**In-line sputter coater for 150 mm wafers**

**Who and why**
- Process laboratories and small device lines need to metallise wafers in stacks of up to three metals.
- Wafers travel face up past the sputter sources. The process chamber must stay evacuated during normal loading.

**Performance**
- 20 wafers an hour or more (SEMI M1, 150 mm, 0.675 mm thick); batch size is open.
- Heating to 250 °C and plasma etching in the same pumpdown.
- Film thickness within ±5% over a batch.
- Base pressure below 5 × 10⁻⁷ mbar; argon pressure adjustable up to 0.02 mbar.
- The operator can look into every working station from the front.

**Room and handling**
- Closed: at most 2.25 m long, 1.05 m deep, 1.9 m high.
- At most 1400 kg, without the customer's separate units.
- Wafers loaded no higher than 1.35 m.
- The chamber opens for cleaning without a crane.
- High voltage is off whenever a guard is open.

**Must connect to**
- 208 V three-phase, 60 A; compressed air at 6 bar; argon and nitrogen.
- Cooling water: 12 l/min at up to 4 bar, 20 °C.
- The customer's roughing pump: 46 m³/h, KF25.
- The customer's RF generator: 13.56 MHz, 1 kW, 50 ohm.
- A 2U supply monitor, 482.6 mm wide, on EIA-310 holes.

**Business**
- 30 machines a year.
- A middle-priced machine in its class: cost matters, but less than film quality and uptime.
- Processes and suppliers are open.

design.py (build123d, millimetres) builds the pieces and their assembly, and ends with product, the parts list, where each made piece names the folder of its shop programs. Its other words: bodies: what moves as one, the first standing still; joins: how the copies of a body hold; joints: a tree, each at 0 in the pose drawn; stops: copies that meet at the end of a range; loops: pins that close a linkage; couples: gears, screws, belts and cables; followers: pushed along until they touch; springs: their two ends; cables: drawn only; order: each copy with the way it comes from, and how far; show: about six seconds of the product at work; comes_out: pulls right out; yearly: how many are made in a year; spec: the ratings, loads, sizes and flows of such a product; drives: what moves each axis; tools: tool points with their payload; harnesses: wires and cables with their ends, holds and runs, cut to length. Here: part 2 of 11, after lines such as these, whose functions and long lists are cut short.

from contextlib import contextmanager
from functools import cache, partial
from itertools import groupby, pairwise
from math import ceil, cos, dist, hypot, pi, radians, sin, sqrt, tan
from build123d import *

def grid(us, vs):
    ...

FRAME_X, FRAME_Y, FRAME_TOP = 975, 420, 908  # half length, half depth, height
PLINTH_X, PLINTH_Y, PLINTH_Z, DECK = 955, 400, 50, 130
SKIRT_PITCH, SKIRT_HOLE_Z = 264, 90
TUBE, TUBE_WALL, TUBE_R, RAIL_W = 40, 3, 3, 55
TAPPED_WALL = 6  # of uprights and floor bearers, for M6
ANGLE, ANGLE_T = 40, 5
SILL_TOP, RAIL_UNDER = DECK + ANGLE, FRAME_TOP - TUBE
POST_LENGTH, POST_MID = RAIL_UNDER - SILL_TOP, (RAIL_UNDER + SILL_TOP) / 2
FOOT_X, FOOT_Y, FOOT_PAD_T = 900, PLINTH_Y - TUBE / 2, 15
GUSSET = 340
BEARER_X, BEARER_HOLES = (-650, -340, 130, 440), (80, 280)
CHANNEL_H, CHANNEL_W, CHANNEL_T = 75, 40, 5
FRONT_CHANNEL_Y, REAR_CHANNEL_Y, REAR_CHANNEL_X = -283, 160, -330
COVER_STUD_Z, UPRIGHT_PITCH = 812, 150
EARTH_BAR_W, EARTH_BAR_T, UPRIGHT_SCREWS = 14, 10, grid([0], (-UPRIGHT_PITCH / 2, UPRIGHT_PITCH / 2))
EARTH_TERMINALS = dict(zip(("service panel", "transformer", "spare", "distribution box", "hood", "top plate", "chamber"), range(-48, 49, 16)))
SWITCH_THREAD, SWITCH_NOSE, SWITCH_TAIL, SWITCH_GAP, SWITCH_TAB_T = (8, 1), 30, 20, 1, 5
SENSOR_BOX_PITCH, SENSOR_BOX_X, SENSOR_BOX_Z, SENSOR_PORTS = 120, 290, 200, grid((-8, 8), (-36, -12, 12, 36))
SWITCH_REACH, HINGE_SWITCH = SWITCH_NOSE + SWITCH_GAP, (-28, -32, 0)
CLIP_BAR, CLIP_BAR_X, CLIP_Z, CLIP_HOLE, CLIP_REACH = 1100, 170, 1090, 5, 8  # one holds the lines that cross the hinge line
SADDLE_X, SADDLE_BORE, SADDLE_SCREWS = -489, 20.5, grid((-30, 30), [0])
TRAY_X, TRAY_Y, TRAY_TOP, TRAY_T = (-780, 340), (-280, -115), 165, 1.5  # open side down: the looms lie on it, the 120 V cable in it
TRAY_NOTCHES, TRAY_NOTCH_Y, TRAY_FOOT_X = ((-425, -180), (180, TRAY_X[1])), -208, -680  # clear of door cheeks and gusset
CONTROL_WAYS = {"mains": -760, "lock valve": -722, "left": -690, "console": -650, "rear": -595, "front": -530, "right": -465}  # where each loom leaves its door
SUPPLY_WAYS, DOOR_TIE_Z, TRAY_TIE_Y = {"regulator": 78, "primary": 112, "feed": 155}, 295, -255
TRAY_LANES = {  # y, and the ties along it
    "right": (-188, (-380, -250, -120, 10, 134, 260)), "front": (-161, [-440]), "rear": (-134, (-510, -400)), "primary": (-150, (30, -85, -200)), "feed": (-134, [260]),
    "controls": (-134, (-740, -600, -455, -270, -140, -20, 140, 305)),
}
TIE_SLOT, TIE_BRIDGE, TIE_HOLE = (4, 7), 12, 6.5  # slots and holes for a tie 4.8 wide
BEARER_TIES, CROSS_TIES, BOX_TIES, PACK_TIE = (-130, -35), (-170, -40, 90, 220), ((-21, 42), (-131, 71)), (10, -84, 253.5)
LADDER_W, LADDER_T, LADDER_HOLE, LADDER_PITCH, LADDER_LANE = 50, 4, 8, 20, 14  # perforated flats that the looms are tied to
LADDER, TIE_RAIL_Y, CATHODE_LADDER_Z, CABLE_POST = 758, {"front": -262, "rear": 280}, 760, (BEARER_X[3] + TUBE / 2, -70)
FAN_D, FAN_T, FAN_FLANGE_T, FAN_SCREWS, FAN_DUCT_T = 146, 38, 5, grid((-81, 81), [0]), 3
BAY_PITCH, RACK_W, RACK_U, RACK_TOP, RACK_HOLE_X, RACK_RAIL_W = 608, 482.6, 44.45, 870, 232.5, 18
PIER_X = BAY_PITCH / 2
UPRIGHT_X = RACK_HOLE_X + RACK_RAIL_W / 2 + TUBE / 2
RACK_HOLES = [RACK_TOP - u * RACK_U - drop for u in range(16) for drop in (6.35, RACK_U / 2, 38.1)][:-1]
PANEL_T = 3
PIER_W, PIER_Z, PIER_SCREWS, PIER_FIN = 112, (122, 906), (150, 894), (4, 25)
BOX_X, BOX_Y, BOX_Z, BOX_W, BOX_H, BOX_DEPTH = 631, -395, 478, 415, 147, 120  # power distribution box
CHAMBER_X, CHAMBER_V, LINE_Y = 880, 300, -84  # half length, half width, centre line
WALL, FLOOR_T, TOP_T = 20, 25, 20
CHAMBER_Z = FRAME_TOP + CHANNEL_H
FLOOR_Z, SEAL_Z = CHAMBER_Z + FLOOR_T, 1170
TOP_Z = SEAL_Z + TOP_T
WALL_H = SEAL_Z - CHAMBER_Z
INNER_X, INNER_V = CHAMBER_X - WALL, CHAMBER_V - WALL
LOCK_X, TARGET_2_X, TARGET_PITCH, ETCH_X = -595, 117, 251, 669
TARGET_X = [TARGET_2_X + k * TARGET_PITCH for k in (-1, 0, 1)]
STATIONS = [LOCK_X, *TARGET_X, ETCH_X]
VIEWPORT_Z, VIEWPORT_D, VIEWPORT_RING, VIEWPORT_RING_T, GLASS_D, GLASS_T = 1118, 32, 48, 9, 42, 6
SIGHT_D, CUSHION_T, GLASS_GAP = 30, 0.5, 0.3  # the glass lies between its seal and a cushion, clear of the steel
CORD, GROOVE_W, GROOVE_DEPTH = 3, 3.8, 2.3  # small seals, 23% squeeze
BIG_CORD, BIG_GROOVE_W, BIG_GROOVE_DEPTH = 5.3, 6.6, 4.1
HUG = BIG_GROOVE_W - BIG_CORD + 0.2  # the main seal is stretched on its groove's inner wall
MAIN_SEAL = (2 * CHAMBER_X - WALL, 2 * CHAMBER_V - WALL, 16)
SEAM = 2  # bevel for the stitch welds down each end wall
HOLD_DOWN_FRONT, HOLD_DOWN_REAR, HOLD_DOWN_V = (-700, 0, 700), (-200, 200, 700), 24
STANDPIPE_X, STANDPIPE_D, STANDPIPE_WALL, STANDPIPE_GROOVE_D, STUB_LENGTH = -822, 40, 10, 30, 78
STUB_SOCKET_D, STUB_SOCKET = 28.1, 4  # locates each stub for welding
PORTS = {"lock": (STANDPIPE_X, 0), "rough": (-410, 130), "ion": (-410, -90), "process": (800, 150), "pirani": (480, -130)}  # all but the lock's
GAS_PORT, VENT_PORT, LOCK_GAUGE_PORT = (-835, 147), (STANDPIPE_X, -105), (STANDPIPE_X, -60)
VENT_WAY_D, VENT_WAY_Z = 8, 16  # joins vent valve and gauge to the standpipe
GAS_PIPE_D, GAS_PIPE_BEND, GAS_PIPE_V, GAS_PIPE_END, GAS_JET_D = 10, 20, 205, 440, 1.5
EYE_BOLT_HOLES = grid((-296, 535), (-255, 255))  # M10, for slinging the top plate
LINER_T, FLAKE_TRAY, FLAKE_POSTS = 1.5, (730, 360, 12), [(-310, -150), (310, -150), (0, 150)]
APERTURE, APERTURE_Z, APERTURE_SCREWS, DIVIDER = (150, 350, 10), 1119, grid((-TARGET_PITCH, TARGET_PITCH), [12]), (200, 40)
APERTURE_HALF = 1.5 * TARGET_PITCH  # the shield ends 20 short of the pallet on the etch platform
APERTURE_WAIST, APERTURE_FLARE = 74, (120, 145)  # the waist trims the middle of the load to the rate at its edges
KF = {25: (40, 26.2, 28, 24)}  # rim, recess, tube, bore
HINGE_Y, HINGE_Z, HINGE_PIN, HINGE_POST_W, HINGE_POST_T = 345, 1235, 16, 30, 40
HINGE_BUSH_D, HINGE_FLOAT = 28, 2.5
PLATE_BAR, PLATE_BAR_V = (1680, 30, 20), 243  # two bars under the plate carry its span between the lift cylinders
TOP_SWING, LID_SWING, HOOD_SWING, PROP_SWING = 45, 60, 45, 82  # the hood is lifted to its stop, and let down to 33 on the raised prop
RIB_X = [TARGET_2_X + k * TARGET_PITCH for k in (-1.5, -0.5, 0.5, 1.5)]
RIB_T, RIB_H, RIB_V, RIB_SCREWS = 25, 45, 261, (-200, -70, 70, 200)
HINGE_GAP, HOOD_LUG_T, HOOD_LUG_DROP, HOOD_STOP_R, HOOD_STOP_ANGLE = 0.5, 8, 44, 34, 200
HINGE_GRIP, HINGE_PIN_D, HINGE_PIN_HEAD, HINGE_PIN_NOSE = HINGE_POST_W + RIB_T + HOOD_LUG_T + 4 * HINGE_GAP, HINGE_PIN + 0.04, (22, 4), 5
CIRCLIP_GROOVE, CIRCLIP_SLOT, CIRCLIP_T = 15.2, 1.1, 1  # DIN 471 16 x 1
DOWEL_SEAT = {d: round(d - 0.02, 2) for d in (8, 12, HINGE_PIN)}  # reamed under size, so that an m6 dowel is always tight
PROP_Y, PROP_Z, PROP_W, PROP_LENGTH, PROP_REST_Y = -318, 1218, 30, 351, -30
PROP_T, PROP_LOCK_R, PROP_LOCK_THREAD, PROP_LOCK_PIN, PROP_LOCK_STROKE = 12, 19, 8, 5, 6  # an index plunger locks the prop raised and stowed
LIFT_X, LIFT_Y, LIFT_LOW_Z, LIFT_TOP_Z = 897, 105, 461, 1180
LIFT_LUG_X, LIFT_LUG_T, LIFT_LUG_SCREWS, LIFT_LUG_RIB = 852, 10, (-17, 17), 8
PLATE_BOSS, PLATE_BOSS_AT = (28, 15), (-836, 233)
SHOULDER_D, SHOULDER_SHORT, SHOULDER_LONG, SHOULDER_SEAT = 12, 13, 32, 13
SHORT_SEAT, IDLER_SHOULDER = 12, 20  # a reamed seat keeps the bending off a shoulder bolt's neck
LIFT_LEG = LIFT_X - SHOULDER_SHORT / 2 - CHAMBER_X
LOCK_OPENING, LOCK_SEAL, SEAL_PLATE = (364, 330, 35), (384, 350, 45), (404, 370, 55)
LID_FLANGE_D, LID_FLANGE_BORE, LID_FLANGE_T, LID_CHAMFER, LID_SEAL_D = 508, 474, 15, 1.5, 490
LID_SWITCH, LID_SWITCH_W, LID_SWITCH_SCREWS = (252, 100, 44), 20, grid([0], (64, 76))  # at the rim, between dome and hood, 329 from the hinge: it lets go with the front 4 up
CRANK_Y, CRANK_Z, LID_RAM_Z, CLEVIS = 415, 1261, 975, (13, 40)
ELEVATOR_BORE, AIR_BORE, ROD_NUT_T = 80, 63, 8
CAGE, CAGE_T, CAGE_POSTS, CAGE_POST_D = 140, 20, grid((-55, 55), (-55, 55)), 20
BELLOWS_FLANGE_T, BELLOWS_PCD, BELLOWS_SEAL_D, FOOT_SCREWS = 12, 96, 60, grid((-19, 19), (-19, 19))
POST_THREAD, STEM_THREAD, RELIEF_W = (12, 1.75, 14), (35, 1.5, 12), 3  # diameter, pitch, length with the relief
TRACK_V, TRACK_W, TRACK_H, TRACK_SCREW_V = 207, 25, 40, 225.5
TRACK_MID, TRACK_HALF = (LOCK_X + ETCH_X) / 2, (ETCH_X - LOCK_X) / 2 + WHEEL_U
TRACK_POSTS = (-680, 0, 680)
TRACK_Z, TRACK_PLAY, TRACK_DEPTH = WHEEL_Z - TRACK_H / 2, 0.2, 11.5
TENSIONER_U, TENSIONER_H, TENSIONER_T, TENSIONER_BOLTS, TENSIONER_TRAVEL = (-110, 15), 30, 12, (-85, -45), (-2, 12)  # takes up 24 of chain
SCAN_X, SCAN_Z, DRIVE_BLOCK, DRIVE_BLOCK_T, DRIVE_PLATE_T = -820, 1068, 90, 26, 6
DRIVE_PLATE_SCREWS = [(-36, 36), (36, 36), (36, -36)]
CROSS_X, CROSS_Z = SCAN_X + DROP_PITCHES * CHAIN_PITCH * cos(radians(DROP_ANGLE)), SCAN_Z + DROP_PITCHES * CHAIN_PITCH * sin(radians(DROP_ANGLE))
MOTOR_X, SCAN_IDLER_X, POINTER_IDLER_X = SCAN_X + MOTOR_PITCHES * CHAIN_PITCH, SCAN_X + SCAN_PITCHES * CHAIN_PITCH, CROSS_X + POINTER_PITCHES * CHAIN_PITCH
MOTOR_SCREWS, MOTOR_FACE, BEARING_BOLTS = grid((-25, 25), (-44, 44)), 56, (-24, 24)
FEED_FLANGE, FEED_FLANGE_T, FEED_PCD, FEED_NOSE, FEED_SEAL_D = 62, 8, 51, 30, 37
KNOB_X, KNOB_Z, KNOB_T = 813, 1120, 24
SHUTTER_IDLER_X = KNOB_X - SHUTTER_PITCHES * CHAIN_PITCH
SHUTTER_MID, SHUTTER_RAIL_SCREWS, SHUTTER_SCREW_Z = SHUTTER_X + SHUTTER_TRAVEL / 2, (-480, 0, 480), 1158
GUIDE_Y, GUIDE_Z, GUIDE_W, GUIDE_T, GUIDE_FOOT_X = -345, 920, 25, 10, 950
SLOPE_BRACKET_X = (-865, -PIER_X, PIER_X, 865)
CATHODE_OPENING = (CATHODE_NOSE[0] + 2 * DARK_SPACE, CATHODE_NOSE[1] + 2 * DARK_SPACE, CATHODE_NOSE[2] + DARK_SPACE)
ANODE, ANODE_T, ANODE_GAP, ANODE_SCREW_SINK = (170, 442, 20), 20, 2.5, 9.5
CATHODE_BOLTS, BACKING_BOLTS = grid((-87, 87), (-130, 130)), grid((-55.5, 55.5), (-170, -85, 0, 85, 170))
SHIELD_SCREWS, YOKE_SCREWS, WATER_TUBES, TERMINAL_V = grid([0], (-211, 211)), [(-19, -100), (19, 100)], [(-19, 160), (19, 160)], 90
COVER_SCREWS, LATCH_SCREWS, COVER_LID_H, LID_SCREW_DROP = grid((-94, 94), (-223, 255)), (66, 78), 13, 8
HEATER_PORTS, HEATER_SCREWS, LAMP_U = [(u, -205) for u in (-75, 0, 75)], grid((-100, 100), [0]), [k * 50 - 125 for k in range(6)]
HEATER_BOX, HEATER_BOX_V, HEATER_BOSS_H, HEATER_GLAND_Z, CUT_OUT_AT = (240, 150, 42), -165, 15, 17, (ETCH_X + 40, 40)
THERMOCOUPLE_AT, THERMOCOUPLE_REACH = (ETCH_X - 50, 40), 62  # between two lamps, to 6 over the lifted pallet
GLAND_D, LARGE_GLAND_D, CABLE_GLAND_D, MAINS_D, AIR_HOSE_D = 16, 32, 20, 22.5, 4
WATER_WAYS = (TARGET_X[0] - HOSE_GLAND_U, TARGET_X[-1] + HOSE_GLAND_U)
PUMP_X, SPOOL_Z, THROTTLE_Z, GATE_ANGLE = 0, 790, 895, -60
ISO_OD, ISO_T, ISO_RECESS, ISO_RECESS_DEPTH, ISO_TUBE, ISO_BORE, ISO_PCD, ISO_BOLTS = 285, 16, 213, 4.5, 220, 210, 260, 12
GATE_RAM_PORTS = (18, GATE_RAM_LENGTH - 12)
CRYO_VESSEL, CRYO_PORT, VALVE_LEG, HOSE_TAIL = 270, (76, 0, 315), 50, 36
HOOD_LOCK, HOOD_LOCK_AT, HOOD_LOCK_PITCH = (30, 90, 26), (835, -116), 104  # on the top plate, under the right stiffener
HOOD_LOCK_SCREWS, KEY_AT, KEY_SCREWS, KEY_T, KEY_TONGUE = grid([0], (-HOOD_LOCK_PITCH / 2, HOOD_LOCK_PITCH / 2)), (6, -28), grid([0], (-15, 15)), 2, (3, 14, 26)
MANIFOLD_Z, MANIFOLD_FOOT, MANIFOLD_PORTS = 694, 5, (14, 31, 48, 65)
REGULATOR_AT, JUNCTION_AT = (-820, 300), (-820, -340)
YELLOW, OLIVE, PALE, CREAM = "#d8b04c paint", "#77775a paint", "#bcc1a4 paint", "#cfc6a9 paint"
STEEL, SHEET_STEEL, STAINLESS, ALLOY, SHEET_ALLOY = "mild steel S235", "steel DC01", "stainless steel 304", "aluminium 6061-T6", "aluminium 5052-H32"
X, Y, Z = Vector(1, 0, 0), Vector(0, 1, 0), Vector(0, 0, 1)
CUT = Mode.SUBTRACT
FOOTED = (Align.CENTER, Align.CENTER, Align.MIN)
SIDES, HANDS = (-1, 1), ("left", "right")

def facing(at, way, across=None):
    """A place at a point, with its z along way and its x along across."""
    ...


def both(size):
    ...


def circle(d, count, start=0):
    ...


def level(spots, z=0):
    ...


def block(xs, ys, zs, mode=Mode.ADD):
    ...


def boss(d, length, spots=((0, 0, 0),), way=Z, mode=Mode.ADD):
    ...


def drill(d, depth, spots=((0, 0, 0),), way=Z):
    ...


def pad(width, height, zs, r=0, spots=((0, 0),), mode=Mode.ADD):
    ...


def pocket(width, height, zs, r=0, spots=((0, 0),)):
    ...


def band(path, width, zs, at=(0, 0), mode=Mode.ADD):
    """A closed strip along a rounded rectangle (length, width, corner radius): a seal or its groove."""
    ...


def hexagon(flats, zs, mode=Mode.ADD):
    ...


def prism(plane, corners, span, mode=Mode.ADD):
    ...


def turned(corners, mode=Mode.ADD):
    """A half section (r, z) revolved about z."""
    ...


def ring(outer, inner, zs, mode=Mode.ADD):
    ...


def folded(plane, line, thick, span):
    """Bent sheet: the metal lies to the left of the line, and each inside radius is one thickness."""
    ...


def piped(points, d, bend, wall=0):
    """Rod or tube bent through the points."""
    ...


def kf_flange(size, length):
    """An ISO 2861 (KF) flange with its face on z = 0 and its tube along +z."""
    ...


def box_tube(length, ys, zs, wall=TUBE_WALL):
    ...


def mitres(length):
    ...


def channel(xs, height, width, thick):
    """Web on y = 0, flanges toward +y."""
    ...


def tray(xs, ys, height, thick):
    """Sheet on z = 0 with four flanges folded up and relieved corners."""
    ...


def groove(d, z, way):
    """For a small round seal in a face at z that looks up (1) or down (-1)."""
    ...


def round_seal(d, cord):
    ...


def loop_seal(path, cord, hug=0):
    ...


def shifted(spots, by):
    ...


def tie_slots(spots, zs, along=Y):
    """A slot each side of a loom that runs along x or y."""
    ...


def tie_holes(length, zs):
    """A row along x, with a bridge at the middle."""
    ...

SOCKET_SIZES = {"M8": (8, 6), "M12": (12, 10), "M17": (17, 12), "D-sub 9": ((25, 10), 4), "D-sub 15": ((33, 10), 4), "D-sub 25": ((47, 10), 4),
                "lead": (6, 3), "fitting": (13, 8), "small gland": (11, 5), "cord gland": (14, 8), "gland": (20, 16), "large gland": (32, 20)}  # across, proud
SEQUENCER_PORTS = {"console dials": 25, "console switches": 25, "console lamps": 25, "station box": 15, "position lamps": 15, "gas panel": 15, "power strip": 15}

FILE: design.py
SOCKETS = {  # of the bought units: kind, foot, way out
    "Scan motor case": {"motor": ("M12 power", (100, 34, 30), Y), "encoder": ("M12 8", (172, 26, 30), Y)},
    "Position potentiometer case": {"plug": ("M8 3", (0, 18, 18), Y)},
    "Elevator cylinder barrel": {"plug": ("M12 4", (0, -ELEVATOR_BORE / 2 - 7.5, 24), -Y)},
    "Etch cylinder barrel": {"down": ("lead", (0, -35, 32), -Y), "up": ("lead", (0, -35, 76), -Y), "a": ("fitting", (0, 39, 12), Y), "b": ("fitting", (0, 39, 96), Y)},
    "Gate cylinder barrel": {"shut": ("lead", (42, 0, 45), X), "open": ("lead", (42, 0, 270), X), **{port: ("fitting", (0, 35, z), Y) for port, z in zip("ab", GATE_RAM_PORTS)}},
    "Throttle actuator case": {"plug": ("M8 3", (0, 0, 90), Z)},
    "Roughing valve": {"plug": ("M8 3", (-20, 0, 170), -X)},
    "Valve island": {"plug": ("M12 8", (-35, 54, 8), -X)},
    "Ion gauge": {"plug": ("D-sub 9", (0, 0, 155), Z)},
    "Pirani gauge": {"plug": ("D-sub 9", (0, 0, 90), Z)},
    "Capacitance gauge": {"plug": ("D-sub 9", (0, 0, 140), Z, Y)},
    "Lock gauge": {"plug": ("M12 4", (0, 0, 54), Z)},
    "Flow controller": {"plug": ("D-sub 9", (0, 13.5, 105), Y)},
    "Cryopump vessel": {"plug": ("M17 4", (0, -48, CRYO_VESSEL + 200), -Y)},
    "Flow switch": {"plug": ("M12 4", (55, -101, 0), X)},
    "Water valve": {"plug": ("M12 4", (22, 0, 65), X)},
    "Inlet valve": {"plug": ("M12 4", (-18, 45, 42), -X)},
    "Air regulator": {"plug": ("M12 4", (-18, 0, 88), Z)},
    "Transformer fan": {"plug": ("lead", (0, FAN_D / 2 + 2, 20), Y)},
    "Transformer core": {"primary": ("large gland", (105, -55, 239), Z), "secondary": ("gland", (-135, -50, 224), -X), "thermal": ("M12 4", (100, -120, 224), -Y)},
    "Target selector": {"secondary": ("gland", (0, 100, 60), Y), "relays": ("M12 5", (-35, -60, 60), -X)},
    "Power pack": {"motor": ("gland", (2.5, 0, 320), X), "pressure": ("M12 4", (125, -48, 178), X),
                   **{duty: ("M12 4", (123, v, 225), X) for duty, v in (("elevator", -48), ("lid", 0), ("top plate", 48))}},
    "Line filter": {name: ("cord gland", (32, v, 14), X) for name, v in (("line", 17), ("load", -3))},
    "Heater thermocouple": {"plug": ("M12 4", (0, 0, 45), Z)},
    "Hood lock": {"plug": ("M8 8", (-10, HOOD_LOCK[1] / 2, 17), Y)},
    "Sensor box": {"trunk": ("small gland", (0, -50, 12), -Y)},
    "Relay box": {"plug": ("small gland", (16, 42, 8), Y)},
    "Sequencer": {name: (f"D-sub {pins}", (72 - 24 * k, 0, 80), Z, Y) for k, (name, pins) in enumerate(SEQUENCER_PORTS.items())},
    "Gauge readout": {name: ("D-sub 9", (*at, -150), -Z) for name, at in (("first", (-22, 20)), ("second", (22, 20)), ("control", (0, -22)))},
    "Monitor front": {"plug": ("small gland", (-156, 44, -155), -Z)},
    "DC regulator": {"control": ("D-sub 9", (-125, -62, 20), -X, Z), "panel": ("D-sub 15", (60, 150, 50), Y)},
}


def socket_size(kind):
    return SOCKET_SIZES.get(kind) or SOCKET_SIZES[kind.split()[0]]


def sockets(unit):
    for kind, foot, way, *row in SOCKETS[unit].values():
        across, proud = socket_size(kind)
        with Locations(facing(Vector(foot) - way * 1.5, way, *row)):
            Box(*across, proud + 1.5, align=FOOTED) if isinstance(across, tuple) else Cylinder(across / 2, proud + 1.5, align=FOOTED)
            if kind == "fitting":
                Cylinder(AIR_HOSE_D / 2, proud + 1.5, align=FOOTED, mode=CUT)


# ---------------------------------------------------------------- the list of pieces
PIECES, MAKERS = {}, {}
COARSE = {3: 0.5, 4: 0.7, 5: 0.8, 6: 1, 8: 1.25, 10: 1.5, 12: 1.75, 16: 2}


def listed(name, entry):
    def enter(maker):
        PIECES[name], MAKERS[name] = entry, cache(maker)
        return maker
    return enter


def made(name, material, finish, **more):
    return listed(name, dict(folder=name.lower().replace(" ", "_"), material=material, finish=finish, **more))


def bought(name, sold_as, material, finish, grams, **more):
    return listed(name, dict(bought=sold_as, material=material, finish=finish, grams=grams, **more))


def rubber(name, size):
    return listed(name, dict(bought=f"FKM O-ring {size}", material="rubber FKM", finish="black rubber"))


def threads(d, length, spots=((0, 0, 0),), way=Z, male=False, pitch=None):
    return [{"male": male, "d": d, "pitch": pitch or COARSE[d], "from": list(at), "to": list(Vector(at) + way * length)} for at in spots]


def stud_thread(thread, z):
    return threads(thread[0], thread[2] - RELIEF_W, [(0, 0, z + RELIEF_W)], male=True, pitch=thread[1])


# ---------------------------------------------------------------- frame
@made("Plinth rail", STEEL, YELLOW)
def make_plinth_rail():
    with BuildPart() as rail:
        box_tube(2 * PLINTH_X, both(TUBE / 2), (0, DECK - PLINTH_Z))
        drill(18, TUBE_WALL, level(grid(both(FOOT_X), [0])))
        drill(4.2, TUBE_WALL, [((k - 3.5) * SKIRT_PITCH, -TUBE / 2, SKIRT_HOLE_Z - PLINTH_Z) for k in range(8)], Y)
    return rail.part


@made("Plinth end", STEEL, YELLOW)
def make_plinth_end():
    with BuildPart() as rail:
        box_tube(2 * (PLINTH_Y - TUBE), both(TUBE / 2), (0, DECK - PLINTH_Z))
        drill(25, TUBE_WALL, [(123, -TUBE / 2, 32)], Y)
        drill(8, TUBE_WALL, [(x, -TUBE / 2, 18) for x in (-315, 260, 340)], Y)
    return rail.part


@made("Floor bearer", STEEL, YELLOW)
def make_floor_bearer():
    with BuildPart() as bearer:
        box_tube(2 * (PLINTH_Y - TUBE), both(TUBE), (-TUBE, 0), TAPPED_WALL)
        drill(6, TAPPED_WALL, level(grid(BEARER_HOLES, [0])), -Z)
        drill(TIE_HOLE, TUBE, level(grid(BEARER_TIES, [0])), -Z)
    return bearer.part


@made("Foot pad", STEEL, YELLOW)
def make_foot_pad():
    with BuildPart() as plate:
        pad(60, TUBE, (-FOOT_PAD_T, 0))
        drill(16, FOOT_PAD_T, way=-Z)
    return plate.part


@bought("Levelling foot", "steel levelling foot 72, M16 x 75", "steel", "zinc steel", 560, threads=threads(16, 74, [(0, 0, 24)], male=True))
def make_levelling_foot():
    with BuildPart() as foot:
        turned([(0, 0), (36, 0), (36, 9, 3), (14, 19), (8, 19), (8, 98), (0, 98)])
        hexagon(24, (17, 24))
    return foot.part


@listed("Foot nut", {"bought": "ISO4035 M16", "finish": "zinc steel"})
def make_foot_nut():
    with BuildPart() as nut:
        hexagon(24, (0, 8))
        drill(16, 8)
    return nut.part


@made("Gusset", STEEL, YELLOW)
def make_gusset():
    corner = (FRAME_X - ANGLE, FRAME_Y - ANGLE)
    spots = [(corner[0] - abs(x) + k, corner[1] - abs(y)) for x, y in (REGULATOR_AT, JUNCTION_AT) for k in both(38)]
    with BuildPart() as gusset:
        prism(Plane.XY, [(0, 0), (GUSSET, 0), (0, GUSSET)], both(ANGLE_T / 2))
        drill(5, ANGLE_T, level(spots, -ANGLE_T / 2))
    return gusset.part


def sill(length):
    block(both(length / 2), (0, ANGLE), (0, ANGLE))
    block(both(length / 2), (ANGLE_T, ANGLE), (ANGLE_T, ANGLE), CUT)
    mitres(length)


@made("Long sill", STEEL, YELLOW)
def make_long_sill():
    with BuildPart() as angle:
        sill(2 * FRAME_X)
        drill(5, ANGLE_T, [(s * x, 0, PIER_SCREWS[0] - DECK) for s in SIDES for x in (200, PIER_X, 408, 610, 811)], Y)
    return angle.part


@made("End sill", STEEL, YELLOW)
def make_end_sill():
    with BuildPart() as angle:
        sill(2 * FRAME_Y)
    return angle.part


@made("Corner post", STEEL, YELLOW)
def make_corner_post():
    with BuildPart() as post:
        block((0, ANGLE), (0, ANGLE), both(POST_LENGTH / 2))
        block((ANGLE_T, ANGLE), (ANGLE_T, ANGLE), both(POST_LENGTH / 2), CUT)
        drill(6, ANGLE_T, [(0, ANGLE / 2, z) for z in (0, *both(COVER_STUD_Z - POST_MID))], X)
    return post.part


def upright():
    pad(TUBE, TUBE, both(POST_LENGTH / 2), TUBE_R)
    pocket(TUBE - 2 * TAPPED_WALL, TUBE - 2 * TAPPED_WALL, both(POST_LENGTH / 2))


@made("Upright", STEEL, YELLOW)
def make_upright():
    with BuildPart() as tube:
        upright()
        drill(6, TAPPED_WALL, [(0, -TUBE / 2, UPRIGHT_PITCH * k) for k in range(-2, 3)], Y)
    return tube.part


@made("End upright", STEEL, YELLOW)
def make_end_upright():
    with BuildPart() as tube:
        upright()
        drill(6, TAPPED_WALL, [(-TUBE / 2, 6, z) for z in (9, -238)], X)
        drill(5, TAPPED_WALL, [(0, TUBE / 2, MANIFOLD_Z - POST_MID + k) for k in both(18)], -Y)
    return tube.part


@made("Rack rail", STEEL, YELLOW)
def make_rack_rail():
    with BuildPart() as rail:
        block(both(RACK_RAIL_W / 2), (0, ANGLE_T), both(POST_LENGTH / 2))
        drill(5, ANGLE_T, [(0, 0, z - POST_MID) for z in RACK_HOLES], Y)
    return rail.part


@made("Long top rail", STEEL, YELLOW)
def make_long_top_rail():
    with BuildPart() as rail:
        box_tube(2 * FRAME_X, (0, RAIL_W), (0, TUBE))
        mitres(2 * FRAME_X)
        drill(5, TUBE_WALL, [(x, 0, PIER_SCREWS[1] - RAIL_UNDER) for x in SLOPE_BRACKET_X], Y)
        drill(4, TUBE_WALL, [(u - SADDLE_X, 0, TUBE / 2) for u, _ in SADDLE_SCREWS], Y)
        drill(CLIP_HOLE, TUBE_WALL, [(-x, RAIL_W, TUBE / 2) for x in RAIL_CLIPS], -Y)
    return rail.part


@made("End top rail", STEEL, YELLOW)
def make_end_top_rail():
    with BuildPart() as rail:
        box_tube(2 * FRAME_Y, (0, RAIL_W), (0, TUBE))
        mitres(2 * FRAME_Y)
        drill(6, TUBE_WALL, [(x, 0, 9) for x in (-372, -255, 197, 221, 245)], Y)
        spots = grid(both(GUIDE_Y), [FRAME_X - GUIDE_FOOT_X])
        drill(6.6, TUBE_WALL, level(spots, TUBE), -Z)
        drill(12, TUBE_WALL, level(spots))  # lets the screw's head into the tube
    return rail.part


@made("Cross rail", STEEL, YELLOW)
def make_cross_rail():
    with BuildPart() as rail:
        box_tube(2 * (FRAME_Y - RAIL_W), both(RAIL_W / 2), (0, TUBE))
        drill(TIE_HOLE, TUBE, level(grid(CROSS_TIES, [0])))
    return rail.part


@made("Front channel", STEEL, YELLOW)
def make_front_channel():
    z = CROSS_Z - FRAME_TOP
    with BuildPart() as beam:
        channel(both(FRAME_X - 5), CHANNEL_H, CHANNEL_W, CHANNEL_T)
        drill(9, CHANNEL_T, [(-x, HOLD_DOWN_V, CHANNEL_H) for x in HOLD_DOWN_FRONT], -Z)
        drill(16, CHANNEL_T, [(-CROSS_X, 0, z)], Y)
        drill(6, CHANNEL_T, [(k - CROSS_X, 0, z) for k in BEARING_BOLTS], Y)
        drill(6, CHANNEL_T, [(-POINTER_IDLER_X - u, 0, z) for u in TENSIONER_BOLTS], Y)
        drill(SWITCH_THREAD[0], CHANNEL_T, [(-x, 0, STATION_SWITCH_Z - FRAME_TOP) for x in STATIONS], Y)
        drill(4, CHANNEL_T, [(k - SENSOR_BOX_X, 0, CHANNEL_H / 2) for k in both(SENSOR_BOX_PITCH / 2)], Y)
    return beam.part


@made("Rear channel", STEEL, YELLOW)
def make_rear_channel():
    with BuildPart() as beam:
        channel((REAR_CHANNEL_X, FRAME_X - 5), CHANNEL_H, CHANNEL_W, CHANNEL_T)
        drill(9, CHANNEL_T, [(x, HOLD_DOWN_V, CHANNEL_H) for x in HOLD_DOWN_REAR], -Z)
        drill(4, CHANNEL_T, [(k + SENSOR_BOX_X, 0, CHANNEL_H / 2) for k in both(SENSOR_BOX_PITCH / 2)], Y)
    return beam.part


@made("Wire trough", STEEL, YELLOW)
def make_wire_trough():
    with BuildPart() as trough:
        folded(Plane.XZ, [(-40, 20), (-40, 0), (45, 0), (45, 40)], 3, both(FRAME_Y - ANGLE))
        drill(5, 3, level(grid([0], (40, 160))))
    return trough.part


@made("Cable tray", SHEET_STEEL, YELLOW)
def make_cable_tray():
    (front, back), top, whole = TRAY_Y, (TRAY_TOP - TRAY_T, TRAY_TOP), (DECK, TRAY_TOP)
    with BuildPart() as duct:
        folded(Plane.YZ, [(back, DECK), (back, TRAY_TOP), (front, TRAY_TOP), (front, DECK)], TRAY_T, TRAY_X)
        for xs in TRAY_NOTCHES:
            block(xs, (front, TRAY_NOTCH_Y), whole, CUT)
        block((TRAY_X[0], TRAY_FOOT_X), (front, front + TRAY_T), (DECK, DECK + ANGLE_T + 1), CUT)
        tie_slots(grid([*CONTROL_WAYS.values(), *SUPPLY_WAYS.values()], [TRAY_TIE_Y]), top)
        tie_slots([(x, y) for y, xs in TRAY_LANES.values() for x in xs], top, X)
    return duct.part


def ladder(length):
    with BuildPart() as flat:
        pad(length, LADDER_W, (0, LADDER_T))
        tie_holes(length, (0, LADDER_T))
    return flat.part


@made("Cable ladder", STEEL, YELLOW)
def make_cable_ladder():
    return ladder(LADDER)


@made("Fan duct", STEEL, YELLOW)
def make_fan_duct():  # with two bearers it makes the box from which the air rises through the transformer
    half = (BEARER_HOLES[1] - BEARER_HOLES[0]) / 2 + 12
    with BuildPart() as duct:
        folded(Plane.YZ, [(-half, TUBE), (-half, 0), (half, 0), (half, TUBE)], FAN_DUCT_T, both((BEARER_X[1] - BEARER_X[0]) / 2 - TUBE))
        drill(FAN_D, FAN_DUCT_T)
        drill(4, FAN_DUCT_T, level(FAN_SCREWS))
    return duct.part


RAIL_CLIPS = [*WATER_WAYS, *TARGET_X]  # inside the rear rail: the cathodes' water and their cables


@made("Clip bar", STEEL, "#5c4c38 paint")
def make_clip_bar():
    return ladder(CLIP_BAR)


def cable_clip(d):
    r, thick = CLIP_HOLE / 2 - 0.1, TUBE_WALL
    with BuildPart() as clip:
        turned([(0, -thick - 4), (r - 1, -thick - 4), (r + 0.5, -thick), (r, -thick), (r, 0), (4, 0), (4, CLIP_REACH - d / 2 - 0.4), (0, CLIP_REACH - d / 2 - 0.4)])
        boss(d + 2.6, 5, [(0, -2.5, CLIP_REACH)], Y)
        drill(d, 5, [(0, -2.5, CLIP_REACH)], Y)
    return clip.part


@bought("Cable clip", "push-mount cable clip 10, for a hole of 5", "PA6", "black plastic", 0.6)
def make_cable_clip():
    return cable_clip(10)


@bought("Cable saddle", "strain-relief saddle for a bundle of 21", "PA6", "white plastic", 10)
def make_cable_saddle():
    with BuildPart() as saddle:
        pad(72, 14, (0, 4), 3)
        pad(SADDLE_BORE + 8, 14, (0, SADDLE_BORE + 4), 2)
        pocket(SADDLE_BORE, 14, (0, SADDLE_BORE / 2))
        drill(SADDLE_BORE, 14, [(0, -7, SADDLE_BORE / 2)], Y)
        drill(4.5, 4, level(SADDLE_SCREWS))
    return saddle.part


@made("Box shelf", STEEL, YELLOW)
def make_box_shelf():
    half = UPRIGHT_X - TUBE / 2
    with BuildPart() as shelf:
        block(both(half), (-15, BOX_DEPTH), (-6, 0))
        pocket(300, 140, (-6, 0), 10, [(10, 0)])
        drill(4.5, 6, level(grid([BOX_X - BAY_PITCH + k for k in both(BOX_W / 2 - 4)], (30, 90))), -Z)
    return shelf.part


@made("Hinge post", STEEL, "#5c4c38 paint")
def make_hinge_post():
    with BuildPart() as post:
        block(both(HINGE_POST_W / 2), both(HINGE_POST_T / 2), (RAIL_UNDER - HINGE_Z, HINGE_POST_T / 2))
        drill(HINGE_BUSH_D, HINGE_POST_W, [(-HINGE_POST_W / 2, 0, 0)], X)
        for d, depth in ((10, HINGE_POST_W), (SHOULDER_D, SHOULDER_SEAT)):  # the seat keeps the lid cylinder's push off the bolt's neck
            drill(d, depth, [(-HINGE_POST_W / 2, 0, LID_RAM_Z - HINGE_Z)], X)
    return post.part


HINGE_BUSH_PRESS, HINGE_BUSH_LEAD = 0.05, 0.8


@made("Hinge bush", "phosphor bronze", "bronze")
def make_hinge_bush():  # its bore leaves the lid's pin 0.05 of play once it is pressed in
    with BuildPart() as bush:
        ring(HINGE_BUSH_D + HINGE_BUSH_PRESS, HINGE_PIN + 0.1, both(HINGE_POST_W / 2))
        chamfer(bush.faces().sort_by(Axis.Z)[-1].outer_wire().edges(), HINGE_BUSH_LEAD)
    return bush.part


@made("Float bush", "phosphor bronze", "bronze")
def make_float_bush():  # its upright slot lets the shut top plate lie on the seal alone; the lifted plate pulls its pin to the slot's top
    with BuildPart() as bush:
        with BuildSketch():
            Circle((HINGE_BUSH_D + HINGE_BUSH_PRESS) / 2)
            SlotCenterToCenter(2 * HINGE_FLOAT, HINGE_PIN + 0.2, 90, mode=CUT)
        extrude(amount=HINGE_POST_W / 2, both=True)
        chamfer(bush.faces().sort_by(Axis.Z)[-1].outer_wire().edges(), HINGE_BUSH_LEAD)
    return bush.part


@made("Lift bracket", STEEL, YELLOW)
def make_lift_bracket():
    thick = FRAME_X - TUBE - LIFT_X - SHOULDER_SHORT / 2
    with BuildPart() as bracket:
        block(both(32.5), (-39, 16), (-thick, 0))
        drill(10, thick, way=-Z)
        drill(SHOULDER_D, SHORT_SEAT, way=-Z)
    return bracket.part


@made("Cover bracket", STEEL, YELLOW)
def make_cover_bracket():
    with BuildPart() as bracket:
        folded(Plane.YZ, [(0, 30), (0, 0), (40, 0)], 3, both(19))
        drill(10, 3, [(0, 0, 18)], Y)
        drill(3, 3, [(k, 0, 18) for k in both(13)], Y)
    return bracket.part


@bought("Cover stud", "panel locating stud M6 x 25", "steel", "zinc steel", 9, threads=threads(6, 6, way=-Z, male=True))
def make_cover_stud():
    with BuildPart() as stud:
        turned([(0, -6), (3, -6), (3, 22), (1.5, 25), (0, 25)])
        hexagon(11, (0, 5))
    return stud.part


@bought("Earth bar", "brass earth terminal bar, seven ways to 16 mm2, with its pinch screws", "brass", "brass", 190)
def make_earth_bar():
    ways = grid([0], EARTH_TERMINALS.values())
    with BuildPart() as bar:
        pad(EARTH_BAR_W, UPRIGHT_PITCH + 24, (0, EARTH_BAR_T))
        drill(6.6, EARTH_BAR_T, level(UPRIGHT_SCREWS))
        drill(6, EARTH_BAR_W, level(shifted(ways, (-EARTH_BAR_W / 2, 0)), EARTH_BAR_T / 2), X)
        boss(7, 4, level(ways, EARTH_BAR_T))
        pocket(8, 1, (EARTH_BAR_T + 2.5, EARTH_BAR_T + 4), spots=ways)
    return bar.part


@bought("Proximity switch", "inductive proximity switch M8 x 1, 50 long, 24 V, range 3 on all metals (factor 1), with its lock nut", "stainless steel", "nickel", 18,
        threads=threads(SWITCH_THREAD[0], SWITCH_NOSE, way=-Z, male=True, pitch=SWITCH_THREAD[1]))
def make_proximity_switch():
    with BuildPart() as switch:
        boss(SWITCH_THREAD[0], SWITCH_NOSE + SWITCH_TAIL, [(0, 0, -SWITCH_NOSE)])
        hexagon(13, (0, 4))
    return switch.part


@made("Hinge switch tab", STEEL, "#5c4c38 paint")
def make_hinge_switch_tab():
    with BuildPart() as tab:
        block((-39, HINGE_POST_W / 2), (-44, -HINGE_POST_T / 2), (0, SWITCH_TAB_T))
        drill(SWITCH_THREAD[0], SWITCH_TAB_T, [HINGE_SWITCH])
    return tab.part


@made("Door switch tab", STEEL, YELLOW)
def make_door_switch_tab():
    x, y = UPRIGHT_X - DOOR_SWITCH[0], TUBE / 2 - FRAME_Y - DOOR_SWITCH[1]
    with BuildPart() as tab:
        prism(Plane.XY, [(x - 16, y), (x + 16, y), (x + 16, 12, 10), (-12, 12, 5), (-12, -12, 5), (x - 16, -30)], (0, SWITCH_TAB_T))
        drill(SWITCH_THREAD[0], SWITCH_TAB_T)
    return tab.part


@made("Valance", SHEET_STEEL, OLIVE)
def make_valance():
    with BuildPart() as valance:
        folded(Plane.YZ, [(-36, 36), (0, 0), (0, 32)], 1.5, both(RACK_W / 2 - 1))
    return valance.part


@made("Pier cover", SHEET_ALLOY, OLIVE)
def make_pier_cover():
    with BuildPart() as cover:
        block(both(PIER_W / 2), (0, PIER_Z[1] - PIER_Z[0]), (0, 2))
        drill(5.5, 2, [(0, z - PIER_Z[0], 0) for z in PIER_SCREWS])
    return cover.part

@made("Pier fin", ALLOY, "black paint")
def make_pier_fin():
    with BuildPart() as fin:
        pad(*PIER_FIN, (0, PIER_Z[1] - PIER_Z[0]))
    return fin.part


@bought("Pier spacer", "steel spacer 5.3 x 12 x 3", "steel", "zinc steel", 2)
def make_pier_spacer():
    with BuildPart() as spacer:
        ring(12, 5.3, (0, PANEL_T))
    return spacer.part


# ---------------------------------------------------------------- chamber: TIG welded inside, stitched outside, seal faces machined after welding
# Across the rim the four corner joints are veed 8 deep and welded solid into the inside seam, so the groove is cut in unbroken metal.
def main_groove(at):
    band(MAIN_SEAL, BIG_GROOVE_W, (WALL_H - BIG_GROOVE_DEPTH, WALL_H), at, CUT)


CAGE_SPOTS = [at for x in (LOCK_X, ETCH_X) for at in shifted(CAGE_POSTS, (x, 0))]
VIEWPORT_SPOTS = [(x, 0, VIEWPORT_Z - CHAMBER_Z) for x in STATIONS]


@made("Chamber floor", STAINLESS, "stainless", threads=threads(12, 18, level(CAGE_SPOTS)))
def make_chamber_floor():
    with BuildPart() as floor:
        pad(2 * INNER_X, 2 * INNER_V, (0, FLOOR_T))
        drill(ISO_BORE, FLOOR_T, [(PUMP_X, 0, 0)])
        drill(44, FLOOR_T, level(grid((LOCK_X, ETCH_X), [0])))
        drill(KF[25][3], FLOOR_T, level(PORTS.values()))
        drill(STUB_SOCKET_D, STUB_SOCKET, level(PORTS.values()))
        drill(5, FLOOR_T, level([GAS_PORT]))
        drill(12, 18, level([*CAGE_SPOTS, GAS_PORT, VENT_PORT, LOCK_GAUGE_PORT]))
        drill(VENT_WAY_D, INNER_V, [(STANDPIPE_X, -INNER_V, VENT_WAY_Z)], Y)
        drill(6, 14, level([at for x in (LOCK_X, ETCH_X) for at in shifted(circle(BELLOWS_PCD, 4), (x, 0))]))
        drill(8, 16, level(grid(HOLD_DOWN_FRONT, [FRONT_CHANNEL_Y - HOLD_DOWN_V - LINE_Y]) + grid(HOLD_DOWN_REAR, [REAR_CHANNEL_Y + HOLD_DOWN_V - LINE_Y])))
        drill(6, 14, level(grid([TRACK_MID + x for x in TRACK_POSTS], both(TRACK_SCREW_V)) + shifted(FLAKE_POSTS, (TARGET_2_X, 0)), FLOOR_T), -Z)
    return floor.part


@made("Front wall", STAINLESS, "stainless", threads=threads(VIEWPORT_RING, VIEWPORT_RING_T, VIEWPORT_SPOTS, Y, pitch=1.5))
def make_front_wall():
    seat = VIEWPORT_RING_T + CUSHION_T + GLASS_T + GLASS_GAP
    with BuildPart() as wall:
        block(both(CHAMBER_X), (0, WALL), (0, WALL_H))
        main_groove((0, CHAMBER_V))
        for d, depth in ((SIGHT_D, WALL), (GLASS_D + 0.5, seat), (VIEWPORT_RING, VIEWPORT_RING_T)):
            drill(d, depth, VIEWPORT_SPOTS, Y)
        with BuildSketch(Plane.XZ.offset(-seat)):
            with Locations(*[(x, z) for x, _, z in VIEWPORT_SPOTS]):
                Circle((FEED_SEAL_D + GROOVE_W) / 2)
                Circle((FEED_SEAL_D - GROOVE_W) / 2, mode=CUT)
        extrude(amount=GLASS_GAP - GROOVE_DEPTH, mode=CUT)
        drill(FEED_NOSE + 0.2, WALL, [(KNOB_X, 0, KNOB_Z - CHAMBER_Z)], Y)
        drill(5, 12, [(KNOB_X + u, 0, KNOB_Z - CHAMBER_Z + v) for u, v in circle(FEED_PCD, 4, 45)], Y)
        drill(6, 13, [(SHUTTER_IDLER_X - u, WALL, KNOB_Z - CHAMBER_Z) for u in TENSIONER_BOLTS], -Y)
        drill(5, 13, [(SHUTTER_MID + x, WALL, SHUTTER_SCREW_Z - CHAMBER_Z) for x in SHUTTER_RAIL_SCREWS], -Y)
    return wall.part


@made("Rear wall", STAINLESS, "stainless")
def make_rear_wall():
    z = SCAN_Z - CHAMBER_Z
    with BuildPart() as wall:
        block(both(CHAMBER_X), (-WALL, 0), (0, WALL_H))
        main_groove((0, -CHAMBER_V))
        drill(FEED_NOSE + 0.2, WALL, [(SCAN_X, 0, z)], -Y)
        drill(6, 13, [(MOTOR_X + u, 0, z + v) for u, v in MOTOR_SCREWS], -Y)
        drill(6, 13, [(SCAN_IDLER_X + u, -WALL, z) for u in TENSIONER_BOLTS], Y)
        drill(5, 12, [(TARGET_2_X + u, -WALL, APERTURE_Z + v - CHAMBER_Z) for u, v in APERTURE_SCREWS], Y)
        drill(5, 13, [(SHUTTER_MID + x, -WALL, SHUTTER_SCREW_Z - CHAMBER_Z) for x in SHUTTER_RAIL_SCREWS], Y)
    return wall.part


@made("End wall", STAINLESS, "stainless")
def make_end_wall():
    with BuildPart() as wall:
        block((0, WALL), both(INNER_V), (0, WALL_H))
        chamfer(wall.edges().filter_by(Axis.Z).group_by(Axis.X)[0], SEAM)
        main_groove((CHAMBER_X, 0))
    return wall.part


@made("Drive block", STAINLESS, "stainless")
def make_drive_block():
    with BuildPart() as port:
        pad(DRIVE_BLOCK, DRIVE_BLOCK, (-DRIVE_BLOCK_T, 0))
        drill(FEED_NOSE + 0.2, DRIVE_BLOCK_T, way=-Z)
        drill(5, 12, level(circle(FEED_PCD, 4, 45)), -Z)
        drill(6, 13, level([(u, -v) for u, v in DRIVE_PLATE_SCREWS]), -Z)
    return port.part


@made("Port stub", STAINLESS, "stainless")
def make_port_stub():
    with BuildPart() as stub:
        add(kf_flange(25, STUB_LENGTH + STUB_SOCKET))
    return stub.part


@made("Standpipe", STAINLESS, "stainless")
def make_standpipe():  # leads the lock's roughing and vent line up through the chamber
    with BuildPart() as pipe:
        ring(STANDPIPE_D, STANDPIPE_D - 2 * STANDPIPE_WALL, (FLOOR_Z - SEAL_Z, 0))
        groove(STANDPIPE_GROOVE_D, 0, 1)
    return pipe.part


@made("Vent way plug", STAINLESS, "stainless")
def make_vent_way_plug():
    with BuildPart() as plug:
        boss(VENT_WAY_D, 12, way=-Z)
    return plug.part


GAS_PIPE = [(*GAS_PORT, 0), (*GAS_PORT, 30), (GAS_PORT[0], GAS_PIPE_V, 30), (-740, GAS_PIPE_V, 30), (-680, GAS_PIPE_V, GAS_PIPE_D / 2), (GAS_PIPE_END, GAS_PIPE_V, GAS_PIPE_D / 2)]


@made("Gas pipe", STAINLESS, "stainless")
def make_gas_pipe():  # leads the argon past the elevator, to a jet beside each target
    with BuildPart() as pipe:
        piped(GAS_PIPE, GAS_PIPE_D, GAS_PIPE_BEND, (GAS_PIPE_D - VENT_WAY_D) / 2)
        drill(GAS_JET_D, GAS_PIPE_D, level(grid(TARGET_X, [GAS_PIPE_V]), GAS_PIPE_D / 2))
    return pipe.part


@made("Flake tray", STAINLESS, "stainless")
def make_flake_tray():  # catches the stray coating, and keeps its flakes out of the pump
    with BuildPart() as liner:
        tray(both(FLAKE_TRAY[0] / 2), both(FLAKE_TRAY[1] / 2), FLAKE_TRAY[2], LINER_T)
        drill(6.6, LINER_T, level(FLAKE_POSTS))
    return liner.part


@made("Aperture shield", STAINLESS, "stainless")
def make_aperture_shield():  # covers track and chain, and stands on the front rail
    front, (width, length, r) = -TRACK_V - 8, APERTURE
    quarter = [(APERTURE_WAIST / 2, APERTURE_FLARE[0]), (width / 2, APERTURE_FLARE[1]), (width / 2, length / 2)]
    window = [(s * u, t * v) for s, t in ((1, 1), (-1, 1), (-1, -1), (1, -1)) for u, v in quarter[::s * t]]
    with BuildPart() as shield:
        folded(Plane.YZ, [(front, TRACK_Z + TRACK_H - APERTURE_Z), (front, 0), (INNER_V, 0), (INNER_V, 20)], LINER_T, both(APERTURE_HALF))
        for x in TARGET_X:
            prism(Plane.XY, [(x - TARGET_2_X + u, v, r) for u, v in window], (0, LINER_T), CUT)
        drill(5.5, LINER_T, [(u, INNER_V, v) for u, v in APERTURE_SCREWS], -Y)
    return shield.part


@made("Station divider", STAINLESS, "stainless")
def make_station_divider():  # hangs on both sides of a target, and keeps its metal off the next
    half, height = DIVIDER[0] / 2, DIVIDER[1]
    with BuildPart() as divider:
        folded(Plane.XZ, [(half, -height), (half, 0), (-half, 0), (-half, -height)], LINER_T, both(ANODE[1] / 2))
        pocket(*CATHODE_OPENING[:2], (-LINER_T, 0), CATHODE_OPENING[2])
        drill(5.5, LINER_T, level(SHIELD_SCREWS), -Z)
    return divider.part


VIEWPORT_THREAD, VIEWPORT_NOSE = 6.5, 45.5  # the plain nose stops on the wall's step, beyond the thread's run-out


@made("Viewport ring", STAINLESS, "stainless", threads=threads(VIEWPORT_RING, VIEWPORT_THREAD, way=-Z, male=True, pitch=1.5))
def make_viewport_ring():
    with BuildPart() as retainer:
        turned([(VIEWPORT_D / 2, -VIEWPORT_RING_T), (VIEWPORT_NOSE / 2, -VIEWPORT_RING_T), (VIEWPORT_NOSE / 2, -VIEWPORT_THREAD), (VIEWPORT_RING / 2, -VIEWPORT_THREAD),
                (VIEWPORT_RING / 2, -1), (VIEWPORT_RING / 2 - 1, 0), (VIEWPORT_D / 2 + 2, 0), (VIEWPORT_D / 2, -2)])
        drill(2.5, 3, level(circle(41, 2)), -Z)  # for a pin spanner
    return retainer.part


@bought("Viewport glass", "borosilicate window 42 x 6", "glass", "clear", 18)
def make_viewport_glass():
    with BuildPart() as glass:
        boss(GLASS_D, GLASS_T, way=-Z)
    return glass.part


@bought("Viewport cushion", "PTFE washer 33 x 42 x 0.5", "PTFE", "white plastic", 0.6)
def make_viewport_cushion():
    with BuildPart() as washer:
        ring(GLASS_D, VIEWPORT_D + 1, (-CUSHION_T, 0))
    return washer.part


@rubber("Port seal", "34 x 3")
def make_port_seal():
    return round_seal(FEED_SEAL_D, CORD)


@rubber("Standpipe seal", "26 x 3")
def make_standpipe_seal():
    return round_seal(29, CORD)


@rubber("Flange seal", "57 x 3")
def make_flange_seal():
    return round_seal(BELLOWS_SEAL_D, CORD)


@rubber("Main seal", "1450 x 5.3")
def make_main_seal():
    return loop_seal(MAIN_SEAL, BIG_CORD, HUG)


@rubber("Lock seal", "430 x 5.3")
def make_lock_seal():
    return loop_seal(LOCK_SEAL, BIG_CORD)


@rubber("Lid seal", "480 x 5.3")
def make_lid_seal():
    return round_seal(LID_SEAL_D, BIG_CORD)


# ---------------------------------------------------------------- top plate
def at_targets(spots):
    return [at for x in TARGET_X for at in shifted(spots, (x, 0))]


@made("Top plate", STAINLESS, "stainless")
def make_top_plate():
    with BuildPart() as plate:
        pad(2 * CHAMBER_X, 2 * CHAMBER_V, (-TOP_T, 0))
        pocket(*LOCK_OPENING[:2], (-TOP_T, 0), LOCK_OPENING[2], [(LOCK_X, 0)])
        pocket(*CATHODE_OPENING[:2], (-TOP_T, 0), CATHODE_OPENING[2], grid(TARGET_X, [0]))
        drill(18, TOP_T, [(STANDPIPE_X, 0, 0)], -Z)
        drill(26, TOP_T, level(shifted(HEATER_PORTS, (ETCH_X, 0))), -Z)  # baseplate holes
        drill(8, 14, level(grid(RIB_X, RIB_SCREWS) + grid(both(LIFT_LUG_X), [LIFT_Y - LINE_Y + k for k in LIFT_LUG_SCREWS])), -Z)
        drill(6, 14, level(at_targets(CATHODE_BOLTS)), -Z)
        drill(10, 15, level(EYE_BOLT_HOLES), -Z)
        drill(4, 9, level([*at_targets(COVER_SCREWS), CUT_OUT_AT, *shifted(HOOD_LOCK_SCREWS, HOOD_LOCK_AT)]), -Z)
        drill(4, 9, level(shifted(LID_SWITCH_SCREWS, (LOCK_X + LID_SWITCH[0], LID_SWITCH[1]))), -Z)
        drill(12, TOP_T, level([THERMOCOUPLE_AT]), -Z)
        for s in SIDES:  # the lift's pivots pass through their lugs into the plate's ends
            for d, depth in ((10, 22), (SHOULDER_D + 1, SHORT_SEAT - LIFT_LEG)):
                drill(d, depth, [(s * CHAMBER_X, LIFT_Y - LINE_Y, LIFT_TOP_Z - TOP_Z)], X * -s)
        drill(5, 11, level(at_targets(SHIELD_SCREWS) + shifted(HEATER_SCREWS, (ETCH_X, 0)), -TOP_T))
    return plate.part


@made("Plate bar", STAINLESS, "stainless")
def make_plate_bar():  # stitch welded, so that it traps no gas, before the plate's seal faces are machined
    with BuildPart() as bar:
        pad(*PLATE_BAR[:2], (-PLATE_BAR[2], 0))
    return bar.part


@made("Plate boss", STAINLESS, "stainless")
def make_plate_boss():
    with BuildPart() as stub:
        boss(*PLATE_BOSS)
    return stub.part


@made("Rib", STAINLESS, "stainless")
def make_rib():
    with BuildPart() as rib:
        pad(RIB_T, 2 * RIB_V, (0, RIB_H))
        drill(9, RIB_H, level(grid([0], RIB_SCREWS)))
    return rib.part


HOOD_STOP = (HINGE_Y + HOOD_STOP_R * cos(radians(HOOD_STOP_ANGLE)), HINGE_Z + HOOD_STOP_R * sin(radians(HOOD_STOP_ANGLE)))
PROP_REST = (PROP_REST_Y, PROP_Z - PROP_W / 2 - 4)
EYE_V, EYE_Z = HINGE_Y - LINE_Y, HINGE_Z - TOP_Z
HINGE_ARM = [(-RIB_V, 0), (EYE_V + 22, 0, 20), (EYE_V + 22, EYE_Z + 22, 20), (EYE_V - 30, EYE_Z + 22, 20), (EYE_V - 70, RIB_H, 20), (-RIB_V, RIB_H)]


@made("Hinge arm", STAINLESS, "stainless")
def make_hinge_arm():
    with BuildPart() as arm:
        prism(Plane.YZ, HINGE_ARM, both(RIB_T / 2))
        drill(9, RIB_H, level(grid([0], RIB_SCREWS)))
        drill(HINGE_PIN, RIB_T, [(-RIB_T / 2, EYE_V, EYE_Z)], X)
        for d, (y, z) in ((DOWEL_SEAT[8], PROP_REST), (DOWEL_SEAT[8], HOOD_STOP), (10, (PROP_Y, PROP_Z))):
            drill(d, RIB_T, [(-RIB_T / 2, y - LINE_Y, z - TOP_Z)], X)
        drill(SHOULDER_D, SHORT_SEAT, [(RIB_T / 2, PROP_Y - LINE_Y, PROP_Z - TOP_Z)], -X)
        catches = shifted([at for swing in (0, PROP_SWING) for at in circle(2 * PROP_LOCK_R, 1, 180 + swing)], (PROP_Y - LINE_Y, PROP_Z - TOP_Z))
        drill(PROP_LOCK_PIN + 0.5, PROP_LOCK_STROKE + 2, [(RIB_T / 2, *at) for at in catches], -X)
    return arm.part


def dowel(d, length):
    with BuildPart() as pin:
        boss(d + 0.02, length)
        chamfer(pin.edges().filter_by(GeomType.CIRCLE), d / 16)
    return pin.part


@made("Hinge pin", "stainless steel 420", "stainless")
def make_hinge_pin(d=HINGE_PIN_D):
    (head, height), end = HINGE_PIN_HEAD, HINGE_GRIP + HINGE_PIN_NOSE
    tip = HINGE_PIN / 2 - 0.7
    lead_in = (d / 2 - tip) / tan(radians(20))
    with BuildPart() as pin:
        turned([(0, -height), (head / 2 - 1, -height), (head / 2, 1 - height), (head / 2, 0), (d / 2, 0), (d / 2, end - lead_in), (tip, end), (0, end)])
        for z in (0, HINGE_GRIP):  # the grinding relief, and the circlip's groove
            ring(d, CIRCLIP_GROOVE, (z, z + CIRCLIP_SLOT), CUT)
    return pin.part


@bought("Hinge circlip", "shaft circlip DIN 471 16 x 1, groove 15.2 x 1.1", "spring steel", "blackened steel", 0.8, flexible=True)
def make_hinge_circlip():
    r, lugs = CIRCLIP_GROOVE / 2, both(3.35)
    with BuildPart() as clip:
        boss(CIRCLIP_GROOVE + 3.5, CIRCLIP_T, [(0, 0.45, 0)])
        pad(3.4, 5, (0, CIRCLIP_T), 1, grid(lugs, [-r - 0.7]))
        drill(CIRCLIP_GROOVE, CIRCLIP_T)
        pocket(3.3, r, (0, CIRCLIP_T), spots=[(0, -r)])
        drill(1.7, CIRCLIP_T, level(grid(lugs, [-r - 1.4])))
    return clip.part


@bought("Lid pin", "hardened dowel 16 m6 x 90", "steel", "blackened steel", 141)
def make_lid_pin():
    return dowel(HINGE_PIN, 90)


@bought("Crank pin", "hardened dowel 12 m6 x 32", "steel", "steel", 28)
def make_crank_pin():
    return dowel(12, 32)


@bought("Stop pin", "hardened dowel 8 m6 x 36", "steel", "steel", 14)
def make_stop_pin():
    return dowel(8, 36)


@made("Lift lug", "stainless steel 17-4PH", "stainless")
def make_lift_lug():
    with BuildPart() as lug:
        prism(Plane.XZ, [(-45, 0), (0, 0), (0, 0.5 - TOP_T), (LIFT_LEG, 0.5 - TOP_T), (LIFT_LEG, LIFT_LUG_T), (-45, LIFT_LUG_T)], both(27))
        block((-45, LIFT_LEG), both(LIFT_LUG_RIB / 2), (LIFT_LUG_T, LIFT_LUG_T + LIFT_LUG_RIB))
        drill(9, LIFT_LUG_T, level(grid([LIFT_LUG_X - CHAMBER_X], LIFT_LUG_SCREWS)))
        drill(SHOULDER_D, LIFT_LEG, [(0, 0, LIFT_TOP_Z - TOP_Z)], X)
    return lug.part


@made("Hood prop", ALLOY, "aluminium")
def make_hood_prop():
    rise, half, swing = PROP_Z - TOP_Z, PROP_W / 2, radians(PROP_SWING)
    sole = [(-(rise + half * cos(swing)) / sin(swing), half), (-rise * sin(swing), -rise * cos(swing))]  # stands on the top plate when raised
    with BuildPart() as prop:
        prism(Plane.YZ, [*sole, (-20, -half), (PROP_LENGTH + 8, -half), (PROP_LENGTH, 0), (PROP_LENGTH + 8, half)], both(PROP_T / 2))  # the hood is set down in the notch
        drill(SHOULDER_D + 0.1, PROP_T, [(-PROP_T / 2, 0, 0)], X)
        drill(PROP_LOCK_THREAD, PROP_T, [(-PROP_T / 2, -PROP_LOCK_R, 0)], X)
    return prop.part
